Subject: A light chipping hammer for fettling and weld cleaning

Hello,

We supply air tools to foundries and welding shops. Our customers want a light, hand-held pneumatic chipping hammer for cleaning castings, knocking off weld slag and small building jobs. The hammers they have are too heavy to hold at arm's length. We expect to sell 3,000 a year.

Without the chisel it should weigh under 2.6 kg and be no longer than 270 mm. The body must go between ribs 70 mm apart. It runs on oiled air at 6.3 bar and must take our hoses, which end in a male G 1/4 thread. We want at least 4 J a blow. The ring mains can spare about 0.3 m³ of free air a minute for each man. If the two conflict, keep the blow.

It must take the chisels already in the racks. Their shank is 50 mm long, 14.3 mm round next to the collar and 12.5 mm hexagon behind it. The collar is 22 mm across and 5 mm thick, and the stem in front of it is 16 mm. The chisel must not turn or fly out, and a man must be able to change it without tools.

Men work in thick gloves, so leave 25 mm for the fingers. They lean on the tool with up to 400 N. The control should need no more than 30 N, survive 100 N from a heavy hand, and stop the hammer when released. The hammer must start every time, wherever it stopped. It will often be fired with the chisel off the work. Exhaust air must not blow on the hand. Expect sand, slag and knocks.

We can pay about 120 euros apiece. The hammers will be built by a small machining firm that buys in its castings. It cannot drill deeper than ten diameters, and its two fitters have no time for shims or matched parts.

Regards,
Purchasing, air tools

**Design reasoning**

**What the brief asks of the tool**

Four loads set the sizes: air at 6.3 bar, the piston's blows, a 400 N push on the grip and a 100 N thumb. The hard conflict is between 4 J a blow and 0.3 m³ of air a minute. The length and width limits decide where valve and grip can go.

**Bore and stroke for 4 J**

A free piston in a 20.5 mm bore has 330 mm² behind it, so 6.3 bar pushes it with 208 N. The stroke from the piston's rear stop to the chisel is 40 mm. If the piston turns 3 mm short of that stop, it is driven for about 25.2 mm before the exhaust opens: 208 N × 25.2 mm = 5.2 J before flow losses. A 17 mm bore would give 143 N and 3.6 J, which is too little.

The air costs more than I would like. Each forward stroke fills about 9.3 cm³ at 7.3 bar absolute. At an estimated 75 blows a second that is 0.31 m³/min of free air before the return stroke is counted. Smaller valve openings should reach 0.3 only at 3.5 to 3.8 J. The brief puts the blow first, so the openings stay.

**A valve that fits behind the barrel**

A piston that opens and shuts its own ports needs no valve and less air. If it admits air for 10 mm and then lets it expand, the ideal work is about 3.8 J, and a longer stroke costs length. I choose a separate valve: a loose disc 1.2 mm thick that moves 0.8 mm between two seats. Its plates are flat and ground, which suits the price better than a ground sleeve valve.

Laid beside the 38.5 mm barrel, the 38 mm stack would make the tool at least 76 mm across. Behind the barrel it adds only 12 mm of length. Live air surrounds the stack. The front seat feeds the bore, and the rear seat feeds the return stroke through a 2.5 mm metering hole. A shallow notch in the front seat lets air behind a piston that has stopped at the rear.

Return air runs forward in a 5.5 mm hole in the barrel's wall. The hole is 52.5 mm deep, or 9.5 diameters, inside the firm's limit. It lies midway between bore and waist, with about 1.5 mm of steel on each side.

**Blows that meet no chisel**

The piston can run 14 mm past the strike point, while the retainer lets a collar run only about 3.5 mm. A chisel lying off the work therefore still takes the blow. After about 2 mm of overrun the piston's body shuts the return port. Its 14.72 mm striker then enters a 14.8 mm throat, and the trapped air brakes it. If the chisel is missing, a 45° shoulder takes what is left.

With a chisel fitted, idle blows end in the wire that holds it. Before release the retainer must let the collar run 15 mm, so that the air stops the piston first, and the new coil must pass the idle-blow and retention tests without stretching so far that the shank's hexagon leaves the bush. Three more turns of the same wire would give the length, but a stiffness of only about 6 N/mm. A chisel that carried off 1 J of the blow would then stretch the coil 18 mm, and the hexagon leaves the bush after 16 mm. To stop 2.5 J, about half of a strong blow, within 16 mm takes 2 × 2,500 N mm / (16 mm)² = 20 N/mm. That calls for thicker wire or fewer, steeper turns; wire, groove and fatigue strength have still to be worked out together. The model still has the short retainer, which lets the collar run only about 3.5 mm.

**Grip and neck in one casting**

An in-line grip needs about 110 mm for a gloved hand, behind 161 mm of retainer, barrel and socket. That is 271 mm before any hose connection. An open gooseneck puts the hand across the axis and keeps the whole tool to 245 mm.

Socket, neck and grip are one sand casting in ductile iron, with the air passage cored in. A fabricated handle would add joints to seal and cost. The neck is about 21 mm deep and 22 mm wide. The 400 N push acts 54 mm below it: 21,600 N mm / 870 mm³ = 25 MPa, or 50 MPa with the push at the grip's foot. Ductile iron yields at 220 MPa or more. The sections are oval for draft, and the seats carry machining stock.

**A thumb against 6.3 bar**

A finger trigger would use up the finger gap, so a thumb lever stands outside the grip. Its toe pushes a rod that opens a poppet valve. Air on the 11 mm cup gives at most 60 N and the spring adds 13 N. The toe's arm is 10.4 mm and the pad's about 37 mm, so the thumb needs 73 × 10.4 / 37 = 21 N. The valve lifts 2.65 mm. On release, air and spring shut it.

The 7 × 2 mm O-ring lies in a cup under a brass bead. The mouth left beside the bead is 1.65 mm, narrower than the cord, so the flow cannot pull the ring out.

**Locking a thread nobody has to time**

The barrel screws into the socket by M45 × 1.5 and presses a disc spring onto the valve stack. The fitter tightens until the spring is flat, then backs off 60 to 90°. The collar has twelve notches, one every 30°, so one always meets the barrel's keyway in that range. Backing off gives 0.25 to 0.38 mm and leaves an estimated 5.1 to 6.3 kN on the stack. Air over its whole 38 mm face makes only 0.7 kN. No shims are needed.

The key is riveted into the exhaust deflector, a split steel shell. The shell is made 0.5 mm smaller than the collar and snaps behind a step on the barrel. The pair thus locks the thread and guides the exhaust.

**Chisel and exhaust**

A screwed cap with a latch needs several pieces and traps sand. One coil of 3.8 mm spring wire does the work. Its large coils screw into a groove on the nose and are wound 5° a turn too far, which makes them 0.48 mm small, so they grip. Its 18.2 mm mouth passes the stem and stops the collar. A hardened bush, broached to 12.6 mm, keeps the chisel from turning.

Six exhaust ports slant forward, and the deflector's window lets the air out ahead of the hand.

**Making 3,000 a year**

Barrel, piston, chisel bush and valve plates are 16MnCr5, machined, case hardened and ground. The lever is investment cast in 42CrMo4. The deflector is spun from C45 sheet and hardened. Small bushes are turned brass; plug and adapter are free-cutting steel. Disc spring, dowel pins, O-rings and copper rings are bought.

**Order of assembly**

Press both throttle bushes into the handle, then fit lever and pins. Build the poppet on its rod and insert it from below, followed by spring, copper ring and plug. Fit the adapter on its ring. Press the chisel bush into the barrel, then add dowels, O-ring, piston, valve stack and disc spring. Screw barrel and handle together, back off to a notch, push on the deflector with its key, and screw on the retainer.

**Check against the brief**

- Mass under 2.6 kg: met by estimate, about 2.3 kg; weigh the first one.
- Length 270 mm: met, 245 mm, or 256.5 mm with the retainer 11.5 mm longer; thicker wire must fit in the 13.5 mm left.
- Width 70 mm: met, 59.4 mm over the retainer's tab.
- Blow of 4 J: to be tested. I expect 4.3 to 5.1 J, depending on flow losses.
- Air 0.3 m³/min: missed. I expect 0.36 to 0.47. Can the ring mains give each man that much, or must fewer hammers run at once?
- Hose: met, the inlet is female G 1/4.
- Chisels: shank play is 0.3 mm on the round and 0.1 mm on the hexagon, but the bush takes a round part of at most 18 mm. How long is it on the buyer's chisels?
- Finger room 25 mm: met, 30 mm at the barrel's axis and over 25 mm up to 30 mm above it; then it closes toward the neck.
- 400 N push: met, 25 to 50 MPa in the neck against 220.
- Thumb force 30 N: met, 21 N at the pad's middle and about 27 N at its lower end.
- 100 N on the lever: met. The stop pin takes up to 440 N, or 18 MPa in double shear, and the lever's fork sees roughly 120 MPa. The hardened pin bears over 500, and 42CrMo4 about 400 even when annealed.
- Stops on release: met, at least 13 N shuts the valve, and the lever rests 0.5 mm clear of the rod.
- Idle blows: missed. With a chisel fitted they end in the retainer's wire until a longer, stiffer coil is worked out.
- Starting, chisel retention and changing by hand: to be tested with the longer retainer. Past 2 mm of overrun the return port is shut, so the hammer starts only with the chisel pressed home; is that enough for the buyer?
- Exhaust off the hand: not shown. Only two of the six ports face the window, and its place relative to the grip varies from hammer to hammer; test it underneath, nearest the fingers.
- Sand, slag and knocks: not shown; a sand run and a drop test must come before release.
- Drilling depth: met, 9.5 diameters.
- Fitting: no shims, but for any piston to fit any barrel at 0.03 mm play, tolerances must still be set.
- 120 euros: not costed. Castings, heat treatment and grinding must be priced before release.

Weak spots still open: there is no inlet strainer, so the line needs a filter and oiler. Does every line have a filter, or must the adapter hold a strainer? A little air passes the push rod while the throttle is open. The dowels stop any valve plate going on upside down, but the two lids can still change places, so the fitter must put the thinner one in first until the barrel has a short third pin that only the front lid clears.

design.py (build123d, millimetres) builds the pieces and their assembly, and ends with product, the parts list, where each made piece names the folder of its shop programs. Its other words: bodies: what moves as one, the first standing still; joins: how the copies of a body hold; joints: a tree, each at 0 in the pose drawn; holds_by: the pair that keeps a setting, or hand, or load; stops: copies that meet at the end of a range; followers: pushed along until they touch; springs: their two ends; order: each copy with the way it comes from, and how far; show: about six seconds of the product at work; stands: false if it is held, hung or bolted down; comes_out: pulls right out; yearly: how many are made in a year; spec: the ratings, loads, sizes and flows of such a product; lead: screwed in along its way.

FILE: design.py
"""Light pneumatic chipping hammer: gooseneck handle, thumb throttle, disc valve, beehive retainer."""
from itertools import pairwise
from math import copysign, degrees, pi, radians, tan

from build123d import *


# Places along the barrel (_X) are measured from the seam between deflector and handle, heights from the barrel's axis.
AXIS_HEIGHT, BODY_D = 80, 57
KEY_ANGLE = 193  # round the barrel, from the far side over the top
WINDOW_ANGLE, PORT_ANGLE, FLATS_ANGLE, TAB_ANGLE = -55, -57, -34, -13  # from the key
PRESS, PIN_PRESS = 0.04, 0.03  # interference of bushes and of pins
FINE_PITCH, RELIEF_W = 1.5, 3  # of all three metric threads

# Barrel
PILOT_X, NECK_X, STEP_X, FLARE_X, LAND_X = -90.5, -67.5, -42, -21, -17.5
NOSE_D, NECK_R, BARREL_D, WAIST_D, LAND_D = 34, 2.2, 38.5, 37.4, 45.1
NOSE_X, PILOT_D = -104, 31  # inside the retainer
FLATS_AF, FLATS_X = 30, -70
GROOVE_PITCH, GROOVE_ROOT_D, GROOVE_TURNS = 5.4, 31.4, 4
GROOVE_FLOOR, GROOVE_END_X, GROOVE_END_ANGLE = 1.6, -72.3, 15  # 90 degree flanks
THREAD_D, THREAD_X, RELIEF_D = 45, (-4, 5.5), 42.8  # M45 x 1.5
REAR_X, SPIGOT_D = 15.5, 41.9
SEAL_X, SEAL_W, SEAL_ROOT_D, SEAL_CORD = 11, 2.65, 39, 2  # groove for O-ring 39 x 2
BORE_D, THROAT_D, THROAT_X, THROAT_R = 20.5, 14.8, -61, 2.5  # a 45 degree shoulder joins them
UNDERCUT_D, UNDERCUT_X = 21.5, (-46, -36)  # the return port; the bore ahead of it holds the air that brakes an idle blow
FEED_GROOVE_D, FEED_GROOVE_W = 29, 3  # at the undercut's rear, where the return passage opens into it
RETURN_D, RETURN_END_X, RETURN_MOUTH_D, RETURN_MOUTH_L, HOLE_CIRCLE_R = 5.5, -37, 5.8, 11, 14.5
RETURN_AT = (-HOLE_CIRCLE_R, 0)
DOWELS = {3: -12, 4: 90}  # diameter and angle: unlike, so that no plate of the valve goes on upside down
DOWEL_L, DOWEL_END_R, DOWEL_DEPTH, DOWEL_PLAY = 20, 0.5, 8.3, 0.1  # they slip in, and the disc spring shuts them in
PORT_D, PORT_X, PORT_SPACING, PORT_SLANT, PORT_DEPTH = 4, -25, 6, 45, 16  # exhaust
PORT_PAIRS = (0, 105, 190)  # clear of the return passage
KEYWAY_W, KEYWAY_FLOOR_R = 8, 19.4

# Chisel bush, for the standard shank of 14.3 round and 12.5 hexagon by 50 long
BUSH_D, BUSH_L, BUSH_ROUND_D, BUSH_ROUND_L, BUSH_AF, SHANK_L = 22, 35, 14.6, 18, 12.6, 50

# Piston, whose striker plugs the throat on an idle blow
STROKE, PISTON_D, STRIKER_D, STRIKER_L, STRIKER_R = 40, BORE_D - 0.03, THROAT_D - 0.08, 7, 2
IMPACT_X = NOSE_X + SHANK_L
PISTON_L = REAR_X - STROKE - IMPACT_X
OVERTRAVEL = IMPACT_X + STRIKER_L + (THROAT_D - STRIKER_D) / 2 - THROAT_X

# Disc valve
STACK_D, FRONT_LID_T, CASE_T, REAR_LID_T, CAP_T = 38, 3.5, 2, 4.5, 2
DISC_D, DISC_T, DISC_ROOM_D = 15.6, 1.2, 16
FRONT_PORT_D, FRONT_SEAT_D, REAR_PORT_D, REAR_SEAT_D = 12, 14, 6, 8
MOAT_D, MOAT_DEPTH, CROSSOVER_W, CROSSOVER_DEPTH = 20, 1.5, 5, 1.5
FEEDS, FEED_W, FEED_ANGLE, FEED_END_R = 4, 8, 45, 11.3
METER_D, CUSHION = 2.5, 3  # a small hole slows the return stroke, so that the air turns the piston short of the front lid
BLEED_W, BLEED_DEPTH = 1.5, 0.25  # a notch in the front seat, which starts a piston that lies at the rear
# Disc spring DIN 2093 A 40, 3.15 high when free. The barrel is screwed in until it is flat (45 N m) and backed off
# 60 to 90 degrees to a notch, which leaves 5.1 to 6.3 kN on the valve
CLAMP_D, CLAMP_BORE_D, CLAMP_T, CLAMP_H = 40, 20.4, 2.25, 2.5
HUB_D, HUB_H = 20, 1.5  # on the cap, to centre the disc spring
DISC_TRAVEL = CASE_T - DISC_T
CASE_X = REAR_X + FRONT_LID_T
CAP_X = CASE_X + CASE_T + REAR_LID_T
FLOOR_X = CAP_X + CAP_T + CLAMP_H

# Deflector and its key
COLLAR_D, COLLAR_X = 53.8, -11.5  # on the handle
SKIRT_GRIP, LIP_GRIP = 0.5, 0.35  # the split shell is made so much smaller than collar and waist, and springs open over them
SHELL_T, SHELL_END_X, SHELL_BENDS = 1.5, -0.4, [(-39.7, 8), (-25, 14)]  # place and outside radius of each bend
SHELL_D, LIP_D = COLLAR_D - SKIRT_GRIP + 2 * SHELL_T, WAIST_D - LIP_GRIP
SPLIT_W, WINDOW_W, WINDOW_X, WINDOW_R = 11, 20, -19.5, 5
RIVET_X, RIVET_D, RIVET_HEAD_D = -14, 3.5, 4.5
KEY_W, KEY_H, KEY_L, KEY_R, KEY_END_PLAY = KEYWAY_W - 0.15, 6.7, 16, KEYWAY_FLOOR_R + 0.25, 0.6

# Retainer: angle, radius and pitch of each bend, from the tab forward
WIRE_D = 3.8
COIL_R = (GROOVE_ROOT_D + WIRE_D) / 2
COIL_BENDS = [(90, COIL_R, GROOVE_PITCH), *[(360, COIL_R, GROOVE_PITCH)] * 3, *[(360, COIL_R, 4.2)] * 3, (180, COIL_R, 4.2),
              *[(180, radius, 3.8) for radius in (16.8, 15.8, 14.8, 13.8, 12.8)], *[(180, radius, 4.2) for radius in (11.8, 11.2, 11, 11)]]
TAB_L, TAB_R, TAB_TIP = 22.5, 5.7, 5  # the hook's radius
COIL_GRIP = 5  # degrees a turn that the coils in the nose's groove are wound further than they sit

# Handle
NOTCHES, NOTCH_X, TOOTH_R = 12, -8.5, 1
SOCKET_L, SOCKET_CROWN, SOCKET_R, NECK_BLEND = 36, 2, 10, 14
STOCK, FOOT_DRAFT, EDGE_R, CREASE_R = 2, 2, 1, 2
MOUTH_D, MOUTH_X, GALLERY_D, RUNOUT_D, RUNOUT_X = 45.2, -4.5, 42, 45.5, 6
# Sections: x and z of the inner edge, x and z of the outer edge, and the width
GRIP = [(32, 20, 0, 23, 22), (32.5, 30, 8, 34, 22), (34.5, 37.5, 14.5, 46, 22), (38, 41.5, 23, 56, 22),
        (44, 44.5, 37, 64, 22), (50, 45, 52, 67, 22), (55, 43.5, 68, 64, 22.5), (58.5, 40.5, 82, 55.5, 24),
        (61, 34, 93, 41.5, 25.5), (63.5, 23, 99.5, 26.5, 27), (65.5, 10, 102.5, 11, 28), (66, -4, 103, -4, 28),
        (65.5, -18, 104, -18, 28), (64, -31, 103.5, -33, 28), (62, -43, 101, -47, 28), (59.5, -55, 98, -61, 28.5)]
BOSS = [(92.5, -63.5, 114.5, -53, 23.5), (83, -42, 107, -31, 23.5), (79, -25, 103.5, -18, 22), (80, -12, 101, -9, 18)]
PASSAGE = [(27.5, 16, 17.5, 16, 12), (27.5, 27, 17.5, 27, 12), (28.5, 35, 18.5, 38.5, 12), (33, 43.5, 25, 50.5, 12),
           (41, 49.5, 37.5, 59, 12), (51, 50.5, 52, 61, 12), (59.5, 48, 66.5, 56.5, 12), (64.5, 41, 74.5, 45, 13),
           (67.5, 28, 76.5, 29, 14), (69.5, 15, 76.5, 15, 14), (70, 4, 75.5, 5, 13), (71, -2.5, 75.5, 0.5, 13),
           (75.5, -6, 77.5, -1, 12), (81.5, -7, 82.5, -1.5, 8)]  # cored air passage
VALLEY, VALLEY_Z = [(98, 0), (86.5, -10.5), (75, -16)], -37  # its flank in plan, and where its 45 degree end meets the middle plane
SLOT_AT, SLOT_D, SLOT_W = (105.5, 27), 50, 5.5  # for the lever
PIVOT, STOP, PIN_D, PIN_END_R, PIVOT_PIN_L, STOP_PIN_L = (96, 20), (92.5, 10), 4, 1.6, 20, 24  # the pins' lengths

# Throttle: places (_S) are measured up its axis from the foot of the grip
FOOT_AT, THROTTLE_LEAN = (73.5, -55.5), 9
PLUG_AF, PLUG_CORNERS_D, PLUG_HEX_L, PLUG_FLANGE_D, PLUG_FLANGE_T, PLUG_TURN = 17, 19.2, 6.5, 21, 2.5, 23
PLUG_THREAD_D, PLUG_L, PLUG_SPOT_D, PLUG_TAP_S, POCKET_D, POCKET_DEPTH = 16, 20, 21.5, 22.5, 10, 14  # M16 x 1.5
RING_T, RING_SINK = 1.5, 1.1  # sealing rings DIN 7603
SEAT_S, SEAT_D, SEAT_L, SEAT_BORE_D, CHAMBER_D = 40, 13, 6, 8, 11
GUIDE_S, GUIDE_D, GUIDE_L, GUIDE_DRILL_D, GUIDE_DRILL_S = 58, 8, 8, 7.8, 73
GUIDE_FLANGE_D, GUIDE_FLANGE_T = 10.5, 2  # stops the rod bush on the chamber's floor
LEAD_IN_W, LEAD_IN_L = 0.5, 0.3  # at the mouths of both bushes' seats
ROD_BORE_D, ROD_D, TENON_D, TENON_L = 4, 3.93, 3, 7  # the bore closes 0.03 as its bush is pressed in
TOE_S, TOE_PLAY = 78, 0.5  # the lever at rest stands clear of the rod, so that the valve always seats
VALVE_D, VALVE_BACK, VALVE_SPIGOT_D, VALVE_SPIGOT_L = 12.6, 3.7, 7, 5.5
# O-ring 7 x 2 lies in the valve's cup, which keeps it from stretching; the bead overhangs it and leaves a mouth narrower than its cord
POPPET_RING_D, POPPET_CORD, CUP_D, CUP_DEPTH = 7, 2, 11, 1.7
BEAD_D, BEAD_T, BEAD_NECK_D, BEAD_BORE_D = 7.7, 0.8, 6, 3.1
BEAD_LEAD_IN = 0.4  # steers the bead into the seat's bore as the valve shuts
SPRING_D, SPRING_WIRE, SPRING_COILS, SPRING_FREE = 9.5, 1, 10, 40
HEAD_S = RING_SINK - RING_T
SPRING_S = HEAD_S + PLUG_L - POCKET_DEPTH
SPRING_L = SEAT_S - VALVE_BACK - SPRING_S

# Inlet
INLET_AT, INLET_LEAN = (103.5, -57.5), -25
ADAPTER_AF, ADAPTER_CORNERS_D, ADAPTER_HEX_L, ADAPTER_D, ADAPTER_ROUND_L, ADAPTER_TURN = 19, 21.3, 8, 18, 12.5, -24
INLET_THREAD_D, ADAPTER_L, INLET_SPOT_D, INLET_TAP_S, INLET_DRILL_S = 14, 18, 19, 20.5, 23  # M14 x 1.5
INLET_BORE_D, INLET_BORE_S = 8, 41
HOSE_THREAD_D, HOSE_PITCH, HOSE_TAP_L, HOSE_DRILL_D, HOSE_DRILL_L = 13.157, 1.337, 15, 11.8, 17.5  # G 1/4 (ISO 228)

# Lever, drawn about its pivot
BLADE_BACK = [(-0.5, -12.2), (6, -2), (11, 11), (13.3, 24), (13, 36), (11, 42)]
BLADE_FRONT = [(5.5, 41), (6.2, 33), (5, 25.5), (-0.5, 16.3), (-11, 6)]
PAD_AT, PAD_LEAN, PAD_L, PAD_T, PAD_R = (8.4, 41.2), 16, 18.5, 6.6, 3
BLADE_HEEL = [(-10, 2.5), (-7.5, 2), (-9, -7), (-9, -8), (-6, -9), (-3, -11)]
BLADE_T, PAD_W, TOE_R, EYE_D, FORK_W, SWING = 5, 17, 2.5, 4.2, 4.8, 17

THROTTLE = Pos(FOOT_AT[0], 0, FOOT_AT[1]) * Rot(0, THROTTLE_LEAN, 0)
INLET = Pos(INLET_AT[0], 0, INLET_AT[1]) * Rot(0, INLET_LEAN, 0)
BARREL = Plane.YZ.location * Rot(0, 0, KEY_ANGLE)
UP = (Align.CENTER, Align.CENTER, Align.MIN)


def half_section(points, rounds=()):
    """Half the section of a round piece, from (diameter, z) corners; rounds are (corner's number, radius)."""
    with BuildSketch(Plane.XZ) as half:
        Polygon(*[(d / 2, z) for d, z in points], align=None)
        for k, radius in rounds:
            fillet(half.vertices().sort_by_distance((points[k][0] / 2, points[k][1], 0))[0], radius)
    return half.sketch


def drilled(d, z0, z1, angle=140):
    """Corners of a drilled hole from z0 to z1, with the drill's point."""
    return [(0, z0), (d, z0), (d, z1), (0, z1 + copysign(d / 2 / tan(radians(angle / 2)), z1 - z0))]


def dowel_places(side=1):
    """Diameter and place of each dowel; side is -1 for a plate that lies upside down."""
    return [(d, Vector(HOLE_CIRCLE_R, 0).rotate(Axis.Z, side * angle)) for d, angle in DOWELS.items()]


def oval(x0, z0, x1, z1, width, fullness=0.9):
    """A section of the handle from one edge to the other: an ellipse at a fullness of 0.7, squarer above."""
    middle, across, out = Vector(x0 + x1, 0, z0 + z1) / 2, Vector(x1 - x0, 0, z1 - z0) / 2, Vector(0, width / 2, 0)
    return Face(Wire(Edge.make_bezier(middle + a, middle + a + b, middle + b, weights=[1, fullness, 1]) for a, b in pairwise((across, out, -across, -out, across))))


def make_casting():
    """The outside of the handle, with stock in front of the seam."""
    with BuildPart() as valley:  # between the throttle's boss and the inlet's
        with BuildSketch(Plane.XY.offset(-AXIS_HEIGHT)):
            with BuildLine():
                ThreePointArc(VALLEY)
                Polyline(VALLEY[-1], (BOSS[0][2], VALLEY[-1][1]), (BOSS[0][2], 0), VALLEY[0])
            make_face()
        extrude(amount=AXIS_HEIGHT)
        split(bisect_by=Plane((0, 0, VALLEY_Z), z_dir=(0, -1, -1)))
    with BuildPart() as grip:
        loft([oval(*row) for row in GRIP])
        add([valley.part, valley.part.mirror(Plane.XZ)], mode=Mode.SUBTRACT)
        for side in (1, -1):
            split(bisect_by=Plane(THROTTLE * Rot(side * FOOT_DRAFT, 0, 0)))
        fillet([edge for edge in grip.edges() if edge.center().Z < FOOT_AT[1] + 3 and abs(edge.center().Y) > 1], EDGE_R)
    with BuildPart() as boss:
        loft([oval(*row, fullness=0.7) for row in BOSS])
        split(bisect_by=Plane(INLET))
        fillet(boss.faces().sort_by(Axis.Z)[0].edges(), EDGE_R)
    with BuildPart() as casting:
        with BuildSketch() as socket:
            with BuildLine():
                Polyline((SOCKET_L, 0), (COLLAR_X - STOCK - 1, 0), (COLLAR_X - STOCK, BODY_D / 2), (SOCKET_L - SOCKET_CROWN, BODY_D / 2))
                TangentArc((SOCKET_L, 0), (SOCKET_L - SOCKET_CROWN, BODY_D / 2), tangent=(-0.03, 1))
            make_face()
            fillet(socket.vertices().sort_by_distance((SOCKET_L, BODY_D / 2, 0))[0], SOCKET_R)
        revolve(axis=Axis.X)
        add(grip.part)
        fillet(casting.edges(Select.NEW), NECK_BLEND)
        add(boss.part)
        fillet(casting.edges(Select.NEW), CREASE_R)
    return casting.part


def make_passage():
    with BuildPart() as passage:
        loft([oval(*row, fullness=0.7) for row in PASSAGE])
    return passage.part


MINOR_D = round(THREAD_D - 1.082 * FINE_PITCH, 1)
SOCKET_BORE = [(MOUTH_D + 1, COLLAR_X), (MOUTH_D, COLLAR_X + 0.5), (MOUTH_D, MOUTH_X), (THREAD_D, MOUTH_X), (THREAD_D, RUNOUT_X),
               (RUNOUT_D, RUNOUT_X), (RUNOUT_D, RUNOUT_X + RELIEF_W), (MINOR_D, RUNOUT_X + RELIEF_W),
               (GALLERY_D, RUNOUT_X + RELIEF_W + 1.5), (GALLERY_D, FLOOR_X)]
THROTTLE_BORE = [(PLUG_SPOT_D, -1), (PLUG_SPOT_D, RING_SINK), (PLUG_THREAD_D, RING_SINK), (PLUG_THREAD_D, PLUG_TAP_S),
                 (PLUG_THREAD_D - FINE_PITCH, PLUG_TAP_S), (PLUG_THREAD_D - FINE_PITCH, SEAT_S),
                 (SEAT_D + 2 * LEAD_IN_W, SEAT_S), (SEAT_D, SEAT_S + LEAD_IN_L), (SEAT_D, SEAT_S + SEAT_L), (CHAMBER_D, SEAT_S + SEAT_L), (CHAMBER_D, GUIDE_S),
                 (GUIDE_D + 2 * LEAD_IN_W, GUIDE_S), (GUIDE_D, GUIDE_S + LEAD_IN_L), (GUIDE_D, GUIDE_S + GUIDE_L + 1),
                 *drilled(GUIDE_DRILL_D, GUIDE_S + GUIDE_L + 1, GUIDE_DRILL_S)[1:]]
INLET_MOUTH = [(INLET_SPOT_D, -1), (INLET_SPOT_D, RING_SINK), (INLET_THREAD_D, RING_SINK), (INLET_THREAD_D, INLET_TAP_S),
               *drilled(INLET_THREAD_D - FINE_PITCH, INLET_TAP_S, INLET_DRILL_S)[1:]]


def make_handle():
    with BuildPart() as handle:
        add(make_casting())
        with BuildSketch(Plane.YZ):
            Circle(BODY_D)
            Circle(COLLAR_D / 2, mode=Mode.SUBTRACT)
        extrude(amount=COLLAR_X, mode=Mode.SUBTRACT)
        split(bisect_by=Plane.YZ.offset(COLLAR_X))
        add(make_passage(), mode=Mode.SUBTRACT)
        revolve(BARREL * half_section([(0, COLLAR_X), *SOCKET_BORE, (0, FLOOR_X)]), Axis.X, mode=Mode.SUBTRACT)
        for k in range(NOTCHES):
            with BuildSketch(Plane(BARREL * Rot(0, 0, k * 360 / NOTCHES) * Pos(BODY_D / 2, 0, 0) * Rot(0, -90, 0))) as notch:
                SlotCenterPoint((COLLAR_X, 0), (NOTCH_X, 0), KEYWAY_W)
                with Locations((COLLAR_X, 0)):
                    Rectangle(KEYWAY_W, KEYWAY_W + 3 * TOOTH_R, align=(Align.MAX, Align.CENTER))
                fillet(notch.vertices().sort_by_distance((COLLAR_X - 1, 0, 0))[:2], TOOTH_R)
            extrude(amount=KEYWAY_W, mode=Mode.SUBTRACT)
        for place, bore in ((THROTTLE, [(0, -1), *THROTTLE_BORE]), (INLET, [(0, -1), *INLET_MOUTH]), (INLET, drilled(INLET_BORE_D, 0, INLET_BORE_S))):
            revolve(place * half_section(bore), Axis.Z.located(place), mode=Mode.SUBTRACT)
        with BuildSketch(Plane.XZ):
            with Locations(SLOT_AT):
                Circle(SLOT_D / 2)
        extrude(amount=SLOT_W / 2, both=True, mode=Mode.SUBTRACT)
        with BuildSketch(Plane.XZ):
            with Locations(PIVOT, STOP):
                Circle((PIN_D - PIN_PRESS) / 2)
        extrude(amount=BODY_D / 2, both=True, mode=Mode.SUBTRACT)
    return handle.part


BARREL_FRONT = [(PILOT_D - 2, NOSE_X), (PILOT_D, NOSE_X + 1), (PILOT_D, PILOT_X), (NOSE_D, PILOT_X + 1.5), (NOSE_D, NECK_X), (BARREL_D, NECK_X), (BARREL_D, STEP_X)]
BARREL_REAR = [(WAIST_D, STEP_X), (WAIST_D, FLARE_X), (BARREL_D, FLARE_X), (LAND_D, LAND_X), (LAND_D, THREAD_X[0] - RELIEF_W), (RELIEF_D, THREAD_X[0] - RELIEF_W),
               (RELIEF_D, THREAD_X[0]), (THREAD_D, THREAD_X[0]), (THREAD_D, THREAD_X[1] - 1.5), (SPIGOT_D, THREAD_X[1]), (SPIGOT_D, SEAL_X), (SEAL_ROOT_D, SEAL_X),
               (SEAL_ROOT_D, SEAL_X + SEAL_W), (SPIGOT_D, SEAL_X + SEAL_W), (SPIGOT_D, REAR_X - 0.5), (SPIGOT_D - 1, REAR_X)]
SHOULDER_X, FEED_GROOVE_X = THROAT_X + (BORE_D - THROAT_D) / 2, UNDERCUT_X[1] - FEED_GROOVE_W
CYLINDER = [(BORE_D + 0.6, REAR_X), (BORE_D, REAR_X - 0.5), (BORE_D, UNDERCUT_X[1]), (FEED_GROOVE_D, UNDERCUT_X[1]), (FEED_GROOVE_D, FEED_GROOVE_X),
            (UNDERCUT_D, FEED_GROOVE_X), (UNDERCUT_D, UNDERCUT_X[0]), (BORE_D, UNDERCUT_X[0])]
POCKET = [(BORE_D, SHOULDER_X), (THROAT_D, THROAT_X), (THROAT_D, NOSE_X + BUSH_L)]
BUSH_SEAT = [(BUSH_D, NOSE_X + BUSH_L), (BUSH_D, NOSE_X + 0.5), (BUSH_D + 1, NOSE_X)]
PORTS = [Rot(0, 0, PORT_ANGLE + turn) * Pos(WAIST_D / 2, side * PORT_SPACING / 2, PORT_X) * Rot(0, -PORT_SLANT, 0) for turn in PORT_PAIRS for side in (1, -1)]

def make_barrel():
    with BuildPart() as turn:
        flank = (NOSE_D - GROOVE_ROOT_D) / 2 + 0.5
        with BuildLine():
            Helix(GROOVE_PITCH, GROOVE_PITCH, NOSE_D / 2)
        sweep(half_section([(GROOVE_ROOT_D, -GROOVE_FLOOR / 2), (NOSE_D + 1, -GROOVE_FLOOR / 2 - flank),
                            (NOSE_D + 1, GROOVE_FLOOR / 2 + flank), (GROOVE_ROOT_D, GROOVE_FLOOR / 2)]), is_frenet=True)
    with BuildPart() as barrel:
        corners = BARREL_FRONT + BARREL_REAR + CYLINDER + POCKET + BUSH_SEAT
        revolve(half_section(corners, [(4, NECK_R), (corners.index(POCKET[1]), THROAT_R)]), Axis.Z)
        with BuildSketch(Plane.XY.offset(FLATS_X)):
            with PolarLocations(FLATS_AF / 2, 2, FLATS_ANGLE):
                Rectangle(5, NOSE_D, align=(Align.MIN, Align.CENTER))
        extrude(amount=NOSE_X - FLATS_X, mode=Mode.SUBTRACT)
        for k in range(1, GROOVE_TURNS + 1):
            add(Pos(0, 0, GROOVE_END_X - k * GROOVE_PITCH) * Rot(0, 0, GROOVE_END_ANGLE) * turn.part, mode=Mode.SUBTRACT)
        with BuildSketch(Plane(Pos(KEYWAY_FLOOR_R, 0, 0) * Rot(0, -90, 0))):
            SlotCenterPoint((FLARE_X, 0), (NOTCH_X, 0), KEYWAY_W)
        extrude(amount=-KEY_H, mode=Mode.SUBTRACT)
        holes = [(Pos(RETURN_AT), drilled(d, REAR_X, end)) for d, end in ((RETURN_MOUTH_D, REAR_X - RETURN_MOUTH_L), (RETURN_D, RETURN_END_X))]
        holes += [(Pos(at), drilled(d + DOWEL_PLAY, REAR_X, REAR_X - DOWEL_DEPTH)) for d, at in dowel_places()]
        holes += [(place, drilled(PORT_D, -PORT_D, PORT_DEPTH, 118)) for place in PORTS]
        for place, hole in holes:
            revolve(place * half_section(hole), Axis.Z.located(place), mode=Mode.SUBTRACT)
    return barrel.part


BUSH_OUTSIDE = [(BUSH_D - 1, 0), (BUSH_D + PRESS, 0.5), (BUSH_D + PRESS, BUSH_L - 2), (BUSH_D - 1, BUSH_L)]
BUSH_INSIDE = [(BUSH_AF, BUSH_L), (BUSH_AF, BUSH_ROUND_L + 1), (BUSH_ROUND_D, BUSH_ROUND_L), (BUSH_ROUND_D, 1.5), (BUSH_ROUND_D + 3, 0)]


def make_chisel_bush():
    with BuildPart() as bush:
        revolve(half_section(BUSH_OUTSIDE + BUSH_INSIDE), Axis.Z)
        with BuildSketch():
            RegularPolygon(BUSH_AF / 2, 6, major_radius=False)
        extrude(amount=BUSH_L, mode=Mode.SUBTRACT)
    return bush.part


PISTON = [(STRIKER_D - 1, 0), (STRIKER_D, 0.5), (STRIKER_D, STRIKER_L), (PISTON_D, STRIKER_L + (PISTON_D - STRIKER_D) / 2), (PISTON_D, PISTON_L - 0.5), (PISTON_D - 1, PISTON_L)]


def make_piston():
    with BuildPart() as piston:
        revolve(half_section([(0, 0), *PISTON, (0, PISTON_L)], [(3, STRIKER_R)]), Axis.Z)
    return piston.part


def make_plate(thickness, side=1):
    """What the plates of the valve have in common."""
    with BuildPart() as plate:
        Cylinder(STACK_D / 2, thickness, align=UP)
        for d, at in dowel_places(side):
            with Locations(at):
                Hole((d + DOWEL_PLAY) / 2)
    return plate.part


def make_lid(thickness, port_d, seat_d, return_d, side=1):
    """A plate with a seat on top, a moat round the seat, and slots that feed the moat from the gallery."""
    with BuildPart() as lid:
        add(make_plate(thickness, side))
        Hole(port_d / 2)
        with Locations(RETURN_AT):
            Hole(return_d / 2)
        with BuildSketch(Plane.XY.offset(thickness)):
            with PolarLocations(STACK_D / 2, FEEDS, FEED_ANGLE):
                SlotCenterPoint((0, 0), (FEED_END_R - STACK_D / 2, 0), FEED_W)
        extrude(amount=-MOAT_DEPTH, mode=Mode.SUBTRACT)
        with BuildSketch(Plane.XY.offset(thickness)):
            Circle(MOAT_D / 2)
            Circle(seat_d / 2, mode=Mode.SUBTRACT)
        extrude(amount=-MOAT_DEPTH, mode=Mode.SUBTRACT)
    return lid.part


def make_front_lid():
    with BuildPart() as lid:
        add(make_lid(FRONT_LID_T, FRONT_PORT_D, FRONT_SEAT_D, RETURN_D))
        with BuildSketch(Plane.XY.offset(FRONT_LID_T)):
            Rectangle(FRONT_SEAT_D / 2 + 1, BLEED_W, align=(Align.MIN, Align.CENTER))
        extrude(amount=-BLEED_DEPTH, mode=Mode.SUBTRACT)
    return lid.part


def make_valve_case():
    with BuildPart() as case:
        add(make_plate(CASE_T))
        Hole(DISC_ROOM_D / 2)
        with Locations(RETURN_AT):
            Hole(RETURN_D / 2)
    return case.part


def make_rear_lid():
    with BuildPart() as lid:
        add(make_lid(REAR_LID_T, REAR_PORT_D, REAR_SEAT_D, METER_D, side=-1))
        with BuildSketch():  # crossover from the seat to the return passage
            SlotCenterPoint(Vector(RETURN_AT) / 2, RETURN_AT, CROSSOVER_W)
        extrude(amount=CROSSOVER_DEPTH, mode=Mode.SUBTRACT)
    return lid.part


def make_valve_cap():
    """Closes the rear lid's crossover, and carries the disc spring."""
    with BuildPart() as cap:
        add(make_plate(CAP_T))
        Cylinder(HUB_D / 2, CAP_T + HUB_H, align=UP)
    return cap.part


def make_disc_spring():
    """As fitted, with its inner edge on z = 0."""
    with BuildPart() as spring:
        corners = [(CLAMP_BORE_D, 0), (CLAMP_D, CLAMP_H - CLAMP_T), (CLAMP_D, CLAMP_H), (CLAMP_BORE_D, CLAMP_T)]
        revolve(half_section(corners, [(k, 0.3) for k in range(4)]), Axis.Z)
    return spring.part


def make_valve_disc():
    with BuildPart() as disc:
        Cylinder(DISC_D / 2, DISC_T, align=UP)
    return disc.part


def make_deflector():
    (lip_x, lip_r), (knee_x, knee_r) = SHELL_BENDS
    with BuildPart() as shell:
        with BuildSketch(Plane.XZ):
            with BuildLine() as outside:
                Polyline((LIP_D / 2 + SHELL_T, STEP_X), (LIP_D / 2 + SHELL_T, lip_x), (SHELL_D / 2, knee_x), (SHELL_D / 2, SHELL_END_X))
                lip, knee = outside.vertices().sort_by(Axis.Y)[1:3]
                fillet(lip, lip_r)
                fillet(knee, knee_r)
                offset(amount=SHELL_T, side=Side.LEFT, kind=Kind.INTERSECTION)
            make_face()
        revolve(axis=Axis.Z)
        with BuildSketch(Plane(Rot(0, 0, WINDOW_ANGLE) * Rot(0, -90, 0))):
            with Locations((STEP_X, 0)):
                RectangleRounded(2 * (WINDOW_X - STEP_X), WINDOW_W, WINDOW_R)
            Rectangle(-2 * STEP_X, SPLIT_W)
        extrude(amount=-BODY_D, mode=Mode.SUBTRACT)
        with Locations(Pos(SHELL_D / 2, 0, RIVET_X) * Rot(0, 90, 0)):
            CounterSinkHole(RIVET_D / 2, RIVET_HEAD_D / 2, 2 * SHELL_T, 90)
    return shell.part


KEY_X = NOTCH_X + KEYWAY_W / 2 - KEY_END_PLAY - KEY_L / 2
RIVET_TOP = SHELL_D / 2 - KEY_R


def make_lock_key():
    with BuildPart() as key:
        with BuildSketch():
            with Locations((RIVET_X - KEY_X, 0)):
                SlotOverall(KEY_L, KEY_W)
        extrude(amount=KEY_H)
        revolve(half_section([(0, KEY_H), (RIVET_D, KEY_H), (RIVET_D, RIVET_TOP - (RIVET_HEAD_D - RIVET_D) / 2), (RIVET_HEAD_D, RIVET_TOP), (0, RIVET_TOP)]), Axis.Z)
    return key.part


def make_retainer():
    """Wound from the tab toward -z; the tab leaves the coil at +x."""
    with BuildLine() as tab:
        Line((COIL_R, 0), (COIL_R, TAB_L))
        CenterArc((COIL_R + TAB_R, TAB_L), TAB_R, 0, 180)
        Line((COIL_R + 2 * TAB_R, TAB_L), (COIL_R + 2 * TAB_R, TAB_L - TAB_TIP))
    lengths = [sweep(Pos(COIL_R, 0) * Plane.XZ.location * Circle(WIRE_D / 2), tab.wire())]
    place = Pos(COIL_R, 0) * Rot(180, 0, 0)  # the wire's end, with x away from the axis and y along the wire
    for angle, radius, pitch in COIL_BENDS:
        rise = pitch * angle / 360
        arc = Helix(pitch, rise, radius, center=(-radius, 0, 0))
        lengths.append(place * sweep(Plane.XZ * Circle(WIRE_D / 2), arc, is_frenet=True))
        place *= Pos(-radius, 0, rise) * Rot(0, 0, angle) * Pos(radius, 0)
    with BuildPart() as retainer:
        add(lengths)
    return retainer.part


TOE = (THROTTLE * Pos(0, 0, TOE_S + TOE_R)).position - Vector(PIVOT[0], 0, PIVOT[1])


def make_lever():
    stop = Vector(STOP) - Vector(PIVOT)
    inset = degrees((FORK_W - PIN_D) / 2 / stop.length)  # the fork is wider than the pin, and its ends are the stops
    with BuildPart() as pad:
        with BuildSketch(Plane(Pos(*PAD_AT) * Rot(0, 0, PAD_LEAN) * Plane.YZ.location)):
            Ellipse(PAD_L / 2, PAD_W / 2)
        extrude(amount=PAD_T / 2, both=True)
        fillet(pad.edges().filter_by(GeomType.ELLIPSE), PAD_R)
    with BuildPart() as lever:
        with BuildSketch():
            with BuildLine():
                Spline(BLADE_BACK)
                Line(BLADE_BACK[-1], BLADE_FRONT[0])
                Spline(BLADE_FRONT)
                Polyline(BLADE_FRONT[-1], *BLADE_HEEL, BLADE_BACK[0])
            make_face()
            with Locations((TOE.X, TOE.Z)):
                Circle(TOE_R)
            with BuildLine(mode=Mode.PRIVATE) as travel:  # of the stop pin in the fork
                RadiusArc(stop.rotate(Axis.Z, -inset), stop.rotate(Axis.Z, inset - SWING), stop.length)
            SlotArc(travel.edge(), FORK_W, mode=Mode.SUBTRACT)
            Circle(EYE_D / 2, mode=Mode.SUBTRACT)
        extrude(amount=BLADE_T / 2, both=True)
        add(pad.part)
    return lever.part


ROD_L = TOE_S - TOE_PLAY - SEAT_S - BEAD_T
ROD = [(TENON_D - 0.5, -TENON_L), (TENON_D + PIN_PRESS, 0.5 - TENON_L), (TENON_D + PIN_PRESS, 0), (ROD_D, 0), (ROD_D, ROD_L - 0.4), (ROD_D - 0.8, ROD_L)]


def make_push_rod():
    with BuildPart() as rod:
        revolve(half_section([(0, -TENON_L), *ROD, (0, ROD_L)]), Axis.Z)
    return rod.part


ROD_BUSH = [(GUIDE_FLANGE_D, -GUIDE_FLANGE_T), (GUIDE_FLANGE_D, 0), (GUIDE_D + PRESS, 0), (GUIDE_D + PRESS, GUIDE_L - 0.8), (GUIDE_D - 0.4, GUIDE_L)]


def make_rod_bush():
    with BuildPart() as bush:
        revolve(half_section([(ROD_BORE_D, -GUIDE_FLANGE_T), *ROD_BUSH, (ROD_BORE_D, GUIDE_L)]), Axis.Z)
    return bush.part


SEAT_OUTSIDE = [(SEAT_D + PRESS, 0), (SEAT_D + PRESS, SEAT_L - 0.8), (SEAT_D - 0.4, SEAT_L)]


def make_seat_bush():
    with BuildPart() as bush:
        revolve(half_section([(SEAT_BORE_D, 0), *SEAT_OUTSIDE, (SEAT_BORE_D, SEAT_L)]), Axis.Z)
    return bush.part


VALVE_END = -VALVE_BACK - VALVE_SPIGOT_L
VALVE = [(VALVE_SPIGOT_D - 1, VALVE_END), (VALVE_SPIGOT_D, VALVE_END + 0.5), (VALVE_SPIGOT_D, -VALVE_BACK), (VALVE_D, -VALVE_BACK), (VALVE_D, 0)]


def make_throttle_valve():
    with BuildPart() as valve:
        revolve(half_section([(0, VALVE_END), *VALVE, (CUP_D, 0), (CUP_D, -CUP_DEPTH), (0, -CUP_DEPTH)]), Axis.Z)
        revolve(half_section(drilled(TENON_D, 0, BEAD_T - TENON_L - 1)), Axis.Z, mode=Mode.SUBTRACT)
    return valve.part


BEAD = [(BEAD_NECK_D, -CUP_DEPTH), (BEAD_NECK_D, 0), (BEAD_D - 0.4, 0), (BEAD_D, 0.2), (BEAD_D, BEAD_T - BEAD_LEAD_IN), (BEAD_D - 2 * BEAD_LEAD_IN, BEAD_T)]


def make_valve_bead():
    """Held between the rod's shoulder and the cup's floor."""
    with BuildPart() as bead:
        revolve(half_section([(BEAD_BORE_D, -CUP_DEPTH), *BEAD, (BEAD_BORE_D, BEAD_T)]), Axis.Z)
    return bead.part


def make_throttle_spring():
    with BuildPart() as spring:
        Cylinder(SPRING_D / 2, SPRING_L, align=UP)
        Hole(SPRING_D / 2 - SPRING_WIRE)
    return spring.part


def stud(d, length):
    """Corners of a fine-threaded stud on z = 0, with its relief and lead-in."""
    return [(d - 2.2, 0), (d - 2.2, RELIEF_W), (d, RELIEF_W), (d, length - 1), (d - 2, length)]


PLUG_END = -PLUG_FLANGE_T - PLUG_HEX_L
PLUG = [(PLUG_AF - 0.5, PLUG_END), (PLUG_CORNERS_D, PLUG_END + 0.8), (PLUG_CORNERS_D, -PLUG_FLANGE_T), (PLUG_FLANGE_D, -PLUG_FLANGE_T), (PLUG_FLANGE_D, 0), *stud(PLUG_THREAD_D, PLUG_L)]


def make_throttle_plug():
    with BuildPart() as plug:
        revolve(half_section([(0, PLUG_END), *PLUG, (POCKET_D, PLUG_L), (POCKET_D, PLUG_L - POCKET_DEPTH), (0, PLUG_L - POCKET_DEPTH)]), Axis.Z)
        with BuildSketch(Plane.XY.offset(PLUG_END)):
            Circle(PLUG_FLANGE_D)
            RegularPolygon(PLUG_AF / 2, 6, major_radius=False, mode=Mode.SUBTRACT)
        extrude(amount=PLUG_HEX_L, mode=Mode.SUBTRACT)
    return plug.part


ADAPTER_END = -ADAPTER_HEX_L - ADAPTER_ROUND_L
ADAPTER = [(ADAPTER_D - 1.6, ADAPTER_END), (ADAPTER_D, ADAPTER_END + 0.8), (ADAPTER_D, -ADAPTER_HEX_L), (ADAPTER_AF, -ADAPTER_HEX_L), (ADAPTER_CORNERS_D, 0.6 - ADAPTER_HEX_L),
           (ADAPTER_CORNERS_D, -0.4), (ADAPTER_AF, 0), *stud(INLET_THREAD_D, ADAPTER_L)]


def make_inlet_adapter():
    with BuildPart() as adapter:
        revolve(half_section([(INLET_BORE_D, ADAPTER_END), *ADAPTER, (INLET_BORE_D, ADAPTER_L)]), Axis.Z)
        with BuildSketch():
            RegularPolygon(ADAPTER_AF / 2, 6, major_radius=False)
        extrude(amount=ADAPTER_END, both=True, mode=Mode.INTERSECT)
        revolve(half_section(drilled(HOSE_DRILL_D, ADAPTER_END, ADAPTER_END + HOSE_DRILL_L)), Axis.Z, mode=Mode.SUBTRACT)
        with Locations((0, 0, ADAPTER_END)):
            Cylinder(HOSE_THREAD_D / 2, HOSE_TAP_L, align=UP, mode=Mode.SUBTRACT)
    return adapter.part


def make_pin(d, length, end_r=PIN_END_R):
    with BuildPart() as pin:
        Cylinder(d / 2, length, align=UP)
        fillet(pin.edges().filter_by(GeomType.CIRCLE), end_r)
    return pin.part


def make_sealing_ring(d):
    with BuildPart() as ring:
        Cylinder(d / 2 + 2, RING_T, align=UP)
        Hole(d / 2 + 0.1)
    return ring.part


def make_o_ring(bore, cord):
    with BuildPart() as ring:
        Torus((bore + cord) / 2, cord / 2)
    return ring.part

if __name__ == "__main__":
    tool = Pos(0, 0, AXIS_HEIGHT)
    barrel, throttle, inlet = tool * BARREL, tool * THROTTLE, tool * INLET
    pivot, stop = (tool * Plane.XZ.location * Pos(at) for at in (PIVOT, STOP))
    tab_x = GROOVE_END_X + GROOVE_PITCH * (TAB_ANGLE - GROOVE_END_ANGLE) / 360
    dowel, large_dowel = (Pos(at.X, at.Y, REAR_X - DOWEL_DEPTH) * make_pin(d, DOWEL_L, DOWEL_END_R) for d, at in dowel_places())
    assembly = Compound(children=[
        tool * make_handle(),  # Handle-1
        barrel * make_barrel(),  # Barrel-1
        barrel * Pos(0, 0, NOSE_X) * make_chisel_bush(),  # Chisel bush-1
        barrel * Pos(0, 0, IMPACT_X) * make_piston(),  # Piston-1
        barrel * Pos(0, 0, REAR_X) * make_front_lid(),  # Front lid-1
        barrel * Pos(0, 0, CASE_X) * make_valve_case(),  # Valve case-1
        barrel * Pos(0, 0, CASE_X) * make_valve_disc(),  # Valve disc-1
        barrel * Pos(0, 0, CAP_X) * Rot(180, 0, 0) * make_rear_lid(),  # Rear lid-1
        barrel * Pos(0, 0, CAP_X) * make_valve_cap(),  # Valve cap-1
        barrel * Pos(0, 0, CAP_X + CAP_T) * make_disc_spring(),  # Disc spring-1
        barrel * dowel,  # Dowel-1
        barrel * large_dowel,  # Large dowel-1
        barrel * Pos(0, 0, SEAL_X + SEAL_W / 2) * make_o_ring(SEAL_ROOT_D, SEAL_CORD),  # Barrel O-ring-1
        barrel * make_deflector(),  # Deflector-1
        barrel * Pos(KEY_R, 0, RIVET_X) * Rot(0, 90, 0) * make_lock_key(),  # Lock key-1
        barrel * Pos(0, 0, tab_x) * Rot(0, 0, TAB_ANGLE) * make_retainer(),  # Retainer-1
        pivot * make_lever(),  # Lever-1
        pivot * Pos(0, 0, -PIVOT_PIN_L / 2) * make_pin(PIN_D, PIVOT_PIN_L),  # Pivot pin-1
        stop * Pos(0, 0, -STOP_PIN_L / 2) * make_pin(PIN_D, STOP_PIN_L),  # Stop pin-1
        throttle * Pos(0, 0, GUIDE_S) * make_rod_bush(),  # Rod bush-1
        throttle * Pos(0, 0, SEAT_S) * make_seat_bush(),  # Seat bush-1
        throttle * Pos(0, 0, SEAT_S + BEAD_T) * make_push_rod(),  # Push rod-1
        throttle * Pos(0, 0, SEAT_S) * make_valve_bead(),  # Valve bead-1
        throttle * Pos(0, 0, SEAT_S) * make_throttle_valve(),  # Throttle valve-1
        throttle * Pos(0, 0, SEAT_S - CUP_DEPTH + POPPET_CORD / 2) * make_o_ring(POPPET_RING_D, POPPET_CORD),  # Throttle O-ring-1
        throttle * Pos(0, 0, SPRING_S) * make_throttle_spring(),  # Throttle spring-1
        throttle * Pos(0, 0, HEAD_S) * make_sealing_ring(PLUG_THREAD_D),  # Plug seal-1
        throttle * Pos(0, 0, HEAD_S) * Rot(0, 0, PLUG_TURN) * make_throttle_plug(),  # Throttle plug-1
        inlet * Pos(0, 0, HEAD_S) * make_sealing_ring(INLET_THREAD_D),  # Inlet seal-1
        inlet * Pos(0, 0, HEAD_S) * Rot(0, 0, ADAPTER_TURN) * make_inlet_adapter(),  # Inlet adapter-1
    ])


def made(name, material, finish, **more):
    return {name: {"folder": name.lower().replace(" ", "_"), "material": material, "finish": finish, **more}}


def thread(male, d, start, end):
    return {"male": male, "d": d, "pitch": FINE_PITCH, "from": start, "to": end}


def on(frame, z=0):
    """A point on a frame's axis, as the product stands."""
    return list((Pos(0, 0, AXIS_HEIGHT) * frame * Pos(0, 0, z)).position)


def along(frame, way=1):
    """The direction of a frame's axis."""
    return list(Plane(frame).z_dir * way)


def own(frame, z):
    """A point on a frame's axis, in the handle's own coordinates."""
    return list((frame * Pos(0, 0, z)).position)


LIFT = (TOE - TOE.rotate(Axis.Y, -SWING)).dot(Plane(THROTTLE).z_dir) - TOE_PLAY  # of the throttle valve
PRESSURE = 6.3  # bar
PIN = {"material": "hardened steel, 60 HRC", "finish": "ground steel"}
COPPER = {"material": "copper, annealed", "finish": "copper"}
NITRILE = {"material": "rubber NBR", "finish": "black rubber"}
product = {
    "name": "Pneumatic chipping hammer",
    "yearly": 3000,
    "pieces": {
        **made("Handle", "ductile iron", "#0b57b0 paint", threads=[thread(False, THREAD_D, own(BARREL, MOUTH_X), own(BARREL, RUNOUT_X)),
               thread(False, PLUG_THREAD_D, own(THROTTLE, RING_SINK), own(THROTTLE, PLUG_TAP_S)), thread(False, INLET_THREAD_D, own(INLET, RING_SINK), own(INLET, INLET_TAP_S))]),
        **made("Barrel", "case-hardening steel 16MnCr5", "blackened steel", threads=[thread(True, THREAD_D, [0, 0, THREAD_X[0]], [0, 0, THREAD_X[1]])]),
        **made("Chisel bush", "case-hardening steel 16MnCr5", "ground steel"),
        **made("Piston", "case-hardening steel 16MnCr5", "ground steel"),  # a deep case on a tough core bears the blows
        **made("Front lid", "case-hardening steel 16MnCr5", "ground steel"),
        **made("Valve case", "case-hardening steel 16MnCr5", "ground steel"),
        **made("Rear lid", "case-hardening steel 16MnCr5", "ground steel"),
        **made("Valve cap", "case-hardening steel 16MnCr5", "ground steel"),
        **made("Valve disc", "spring steel", "ground steel"),
        **made("Deflector", "steel C45", "blackened steel"),
        **made("Lock key", "steel C45", "blackened steel", set=True),
        **made("Retainer", "spring steel", "dark steel"),
        **made("Lever", "alloy steel 42CrMo4", "blackened steel"),
        **made("Rod bush", "brass C360", "brass"),
        **made("Seat bush", "brass C360", "brass"),
        **made("Push rod", "tool steel O1", "ground steel"),
        **made("Throttle valve", "stainless steel 303", "stainless steel"),
        **made("Valve bead", "brass C360", "brass"),
        **made("Throttle spring", "stainless steel 304", "stainless steel"),
        **made("Throttle plug", "free-cutting steel 11SMnPb30", "zinc steel", threads=[thread(True, PLUG_THREAD_D, [0, 0, RELIEF_W], [0, 0, PLUG_L])]),
        **made("Inlet adapter", "free-cutting steel 11SMnPb30", "blackened steel", threads=[thread(True, INLET_THREAD_D, [0, 0, RELIEF_W], [0, 0, ADAPTER_L])]),
        "Disc spring": {"bought": "disc spring 40 x 20.4 x 2.25, DIN 2093 series A, 3.15 free, pressed to 2.5", "material": "spring steel 51CrV4", "finish": "dark steel"},
        "Dowel": {"bought": "hardened dowel pin 3 m6 x 20, steel, ISO 8734", **PIN},
        "Large dowel": {"bought": "hardened dowel pin 4 m6 x 20, steel, ISO 8734", **PIN},
        "Pivot pin": {"bought": "hardened dowel pin 4 m6 x 20, steel, ISO 8734", **PIN},
        "Stop pin": {"bought": "hardened dowel pin 4 m6 x 24, steel, ISO 8734", **PIN},
        "Barrel O-ring": {"bought": "ORING 39x2", **NITRILE},
        "Throttle O-ring": {"bought": "ORING 7x2", **NITRILE},
        "Plug seal": {"bought": "flat sealing ring DIN 7603 16 x 20 x 1.5, copper, for M16", **COPPER},
        "Inlet seal": {"bought": "flat sealing ring DIN 7603 14 x 18 x 1.5, copper, for M14", **COPPER},
    },
    "bodies": {"frame": ["Handle-1"], "lever": ["Lever-1"], "throttle": ["Push rod-1", "Throttle valve-1", "Valve bead-1", "Throttle O-ring-1"],
               "piston": ["Piston-1"], "disc": ["Valve disc-1"], "retainer": ["Retainer-1"]},
    "joins": [["Chisel bush-1", "Barrel-1", "press"], ["Pivot pin-1", "Handle-1", "press"], ["Stop pin-1", "Handle-1", "press"],
              ["Rod bush-1", "Handle-1", "press"], ["Seat bush-1", "Handle-1", "press"], ["Push rod-1", "Throttle valve-1", "press"],
              ["Lock key-1", "Deflector-1", "stake"], ["Deflector-1", "Barrel-1", "snap"],  # the split shell's lip springs over the barrel into its waist
              ["Throttle plug-1", "Handle-1", "glue"], ["Inlet adapter-1", "Handle-1", "glue"]],  # medium-strength thread locker
    "joints": [
        {"name": "lever", "type": "hinge", "on": "frame", "moves": "lever", "at": [PIVOT[0], 0, PIVOT[1] + AXIS_HEIGHT], "axis": [0, -1, 0], "range": [0, SWING]},
        {"name": "throttle", "type": "slide", "on": "frame", "moves": "throttle", "at": on(THROTTLE, GUIDE_S), "axis": along(THROTTLE, -1), "range": [0, LIFT]},
        {"name": "piston", "type": "slide", "on": "frame", "moves": "piston", "at": on(BARREL, IMPACT_X), "axis": [1, 0, 0], "range": [-OVERTRAVEL, STROKE], "holds_by": "load"},  # 0 is at the chisel's shank
        {"name": "disc", "type": "slide", "on": "frame", "moves": "disc", "at": on(BARREL, CASE_X), "axis": [1, 0, 0], "range": [0, DISC_TRAVEL], "holds_by": "load"},
        {"name": "retainer", "type": "screw", "on": "frame", "moves": "retainer", "at": on(BARREL, PILOT_X), "axis": [1, 0, 0], "pitch": GROOVE_PITCH,
         "range": [-1260, 0], "comes_out": True, "holds_by": ["Retainer-1", "Barrel-1"]}],  # its coils are wound smaller than the groove
    "stops": [{"joint": "lever", "at": 0, "between": ["Lever-1", "Stop pin-1"]}, {"joint": "lever", "at": SWING, "between": ["Lever-1", "Stop pin-1"]},
              {"joint": "throttle", "at": 0, "between": ["Throttle valve-1", "Seat bush-1"]},
              {"joint": "piston", "at": -OVERTRAVEL, "between": ["Piston-1", "Barrel-1"]}, {"joint": "piston", "at": STROKE, "between": ["Piston-1", "Front lid-1"]},
              {"joint": "disc", "at": 0, "between": ["Valve disc-1", "Front lid-1"]}, {"joint": "disc", "at": DISC_TRAVEL, "between": ["Valve disc-1", "Rear lid-1"]}],
    "followers": [{"joint": "throttle", "between": ["Push rod-1", "Lever-1"], "toward": -1}],
    "springs": [{"copy": "Throttle spring-1", "from": ["frame", on(THROTTLE, SPRING_S)], "to": ["throttle", on(THROTTLE, SPRING_S + SPRING_L)]}],
    "order": [
        {"put": ["Handle-1"]},
        {"put": ["Rod bush-1"], "from": along(THROTTLE, -1), "travel": 70},
        {"put": ["Seat bush-1"], "from": along(THROTTLE, -1), "travel": 55},
        {"put": ["Lever-1"], "from": [1, 0, 0], "travel": 35},
        {"put": ["Pivot pin-1", "Stop pin-1"], "from": [0, -1, 0], "travel": 30},
        {"group": "poppet", "steps": [{"put": ["Throttle valve-1"]}, {"put": ["Throttle O-ring-1"], "from": along(THROTTLE), "travel": 6},
                                      {"put": ["Valve bead-1"], "from": along(THROTTLE), "travel": 6}, {"put": ["Push rod-1"], "from": along(THROTTLE), "travel": 10}]},
        {"put": ["@poppet"], "from": along(THROTTLE, -1), "travel": 85},
        {"put": ["Throttle spring-1"], "from": along(THROTTLE, -1), "travel": 45},
        {"put": ["Plug seal-1"], "from": along(THROTTLE, -1), "travel": 10},
        {"put": ["Throttle plug-1"], "from": along(THROTTLE, -1), "travel": 20},
        {"put": ["Inlet seal-1"], "from": along(INLET, -1), "travel": 10},
        {"put": ["Inlet adapter-1"], "from": along(INLET, -1), "travel": 20},
        {"group": "cylinder", "steps": [
            {"put": ["Barrel-1"]},
            {"put": ["Chisel bush-1"], "from": [-1, 0, 0], "travel": 45},
            {"put": ["Dowel-1", "Large dowel-1"], "from": [1, 0, 0], "travel": 12},
            {"put": ["Barrel O-ring-1"], "from": [1, 0, 0], "travel": 18},
            {"put": ["Piston-1"], "from": [1, 0, 0], "travel": 80},
            *[{"put": [name], "from": [1, 0, 0], "travel": 15} for name in ("Front lid-1", "Valve case-1", "Valve disc-1", "Rear lid-1", "Valve cap-1", "Disc spring-1")]]},
        {"put": ["@cylinder"], "from": [-1, 0, 0], "travel": 50},
        {"group": "shield", "steps": [{"put": ["Deflector-1"]}, {"put": ["Lock key-1"], "from": along(BARREL * Rot(0, -90, 0)), "travel": 8}]},
        {"put": ["@shield"], "from": [-1, 0, 0], "travel": 105},
        {"put": ["Retainer-1"], "from": [-1, 0, 0], "travel": 36, "lead": GROOVE_PITCH, "at": on(BARREL)}],
    "show": [{"move": {"lever": SWING}, "seconds": 1},
             *[{"move": move, "seconds": seconds} for _ in range(3) for move, seconds in (
                 ({"piston": STROKE - CUSHION}, 0.6), ({"disc": DISC_TRAVEL}, 0.15), ({"piston": 0}, 0.4), ({"disc": 0}, 0.15))],
             {"move": {"lever": 0}, "seconds": 1}],
    "stands": False,
    "spec": {"size": [241.6, 58, 150], "grams": 2300, "mates": [["Inlet adapter-1", "G1/4"]],
             "work": [{"drive": "lever", "by": "finger", "out": "throttle", "travel": LIFT, "newtons": PRESSURE / 10 * pi * (CUP_D / 2) ** 2}],  # the air on the shut valve
             "loads": [{"in": "Handle-1", "bar": PRESSURE}, {"in": "Barrel-1", "bar": PRESSURE}, {"joint": "lever", "newtons": 100},
                       {"on": "Handle-1", "newtons": 400, "way": [-1, 0, 0], "at": [103, 0, AXIS_HEIGHT]}],
             "flows": [{"of": "air", "bar": PRESSURE, "in": on(INLET, ADAPTER_END + 2), "out": on(BARREL * PORTS[0], 2), "bore": 5.6,
                        "open": {"lever": SWING, "disc": DISC_TRAVEL}, "shut": {"lever": 0}},
                       {"of": "air", "bar": PRESSURE, "in": on(INLET, ADAPTER_END + 2), "out": on(BARREL, sum(UNDERCUT_X) / 2), "bore": METER_D,
                        "open": {"lever": SWING, "piston": STROKE / 2}, "shut": {"lever": 0}}]},  # the return stroke; the chisel's shank closes the nose
}
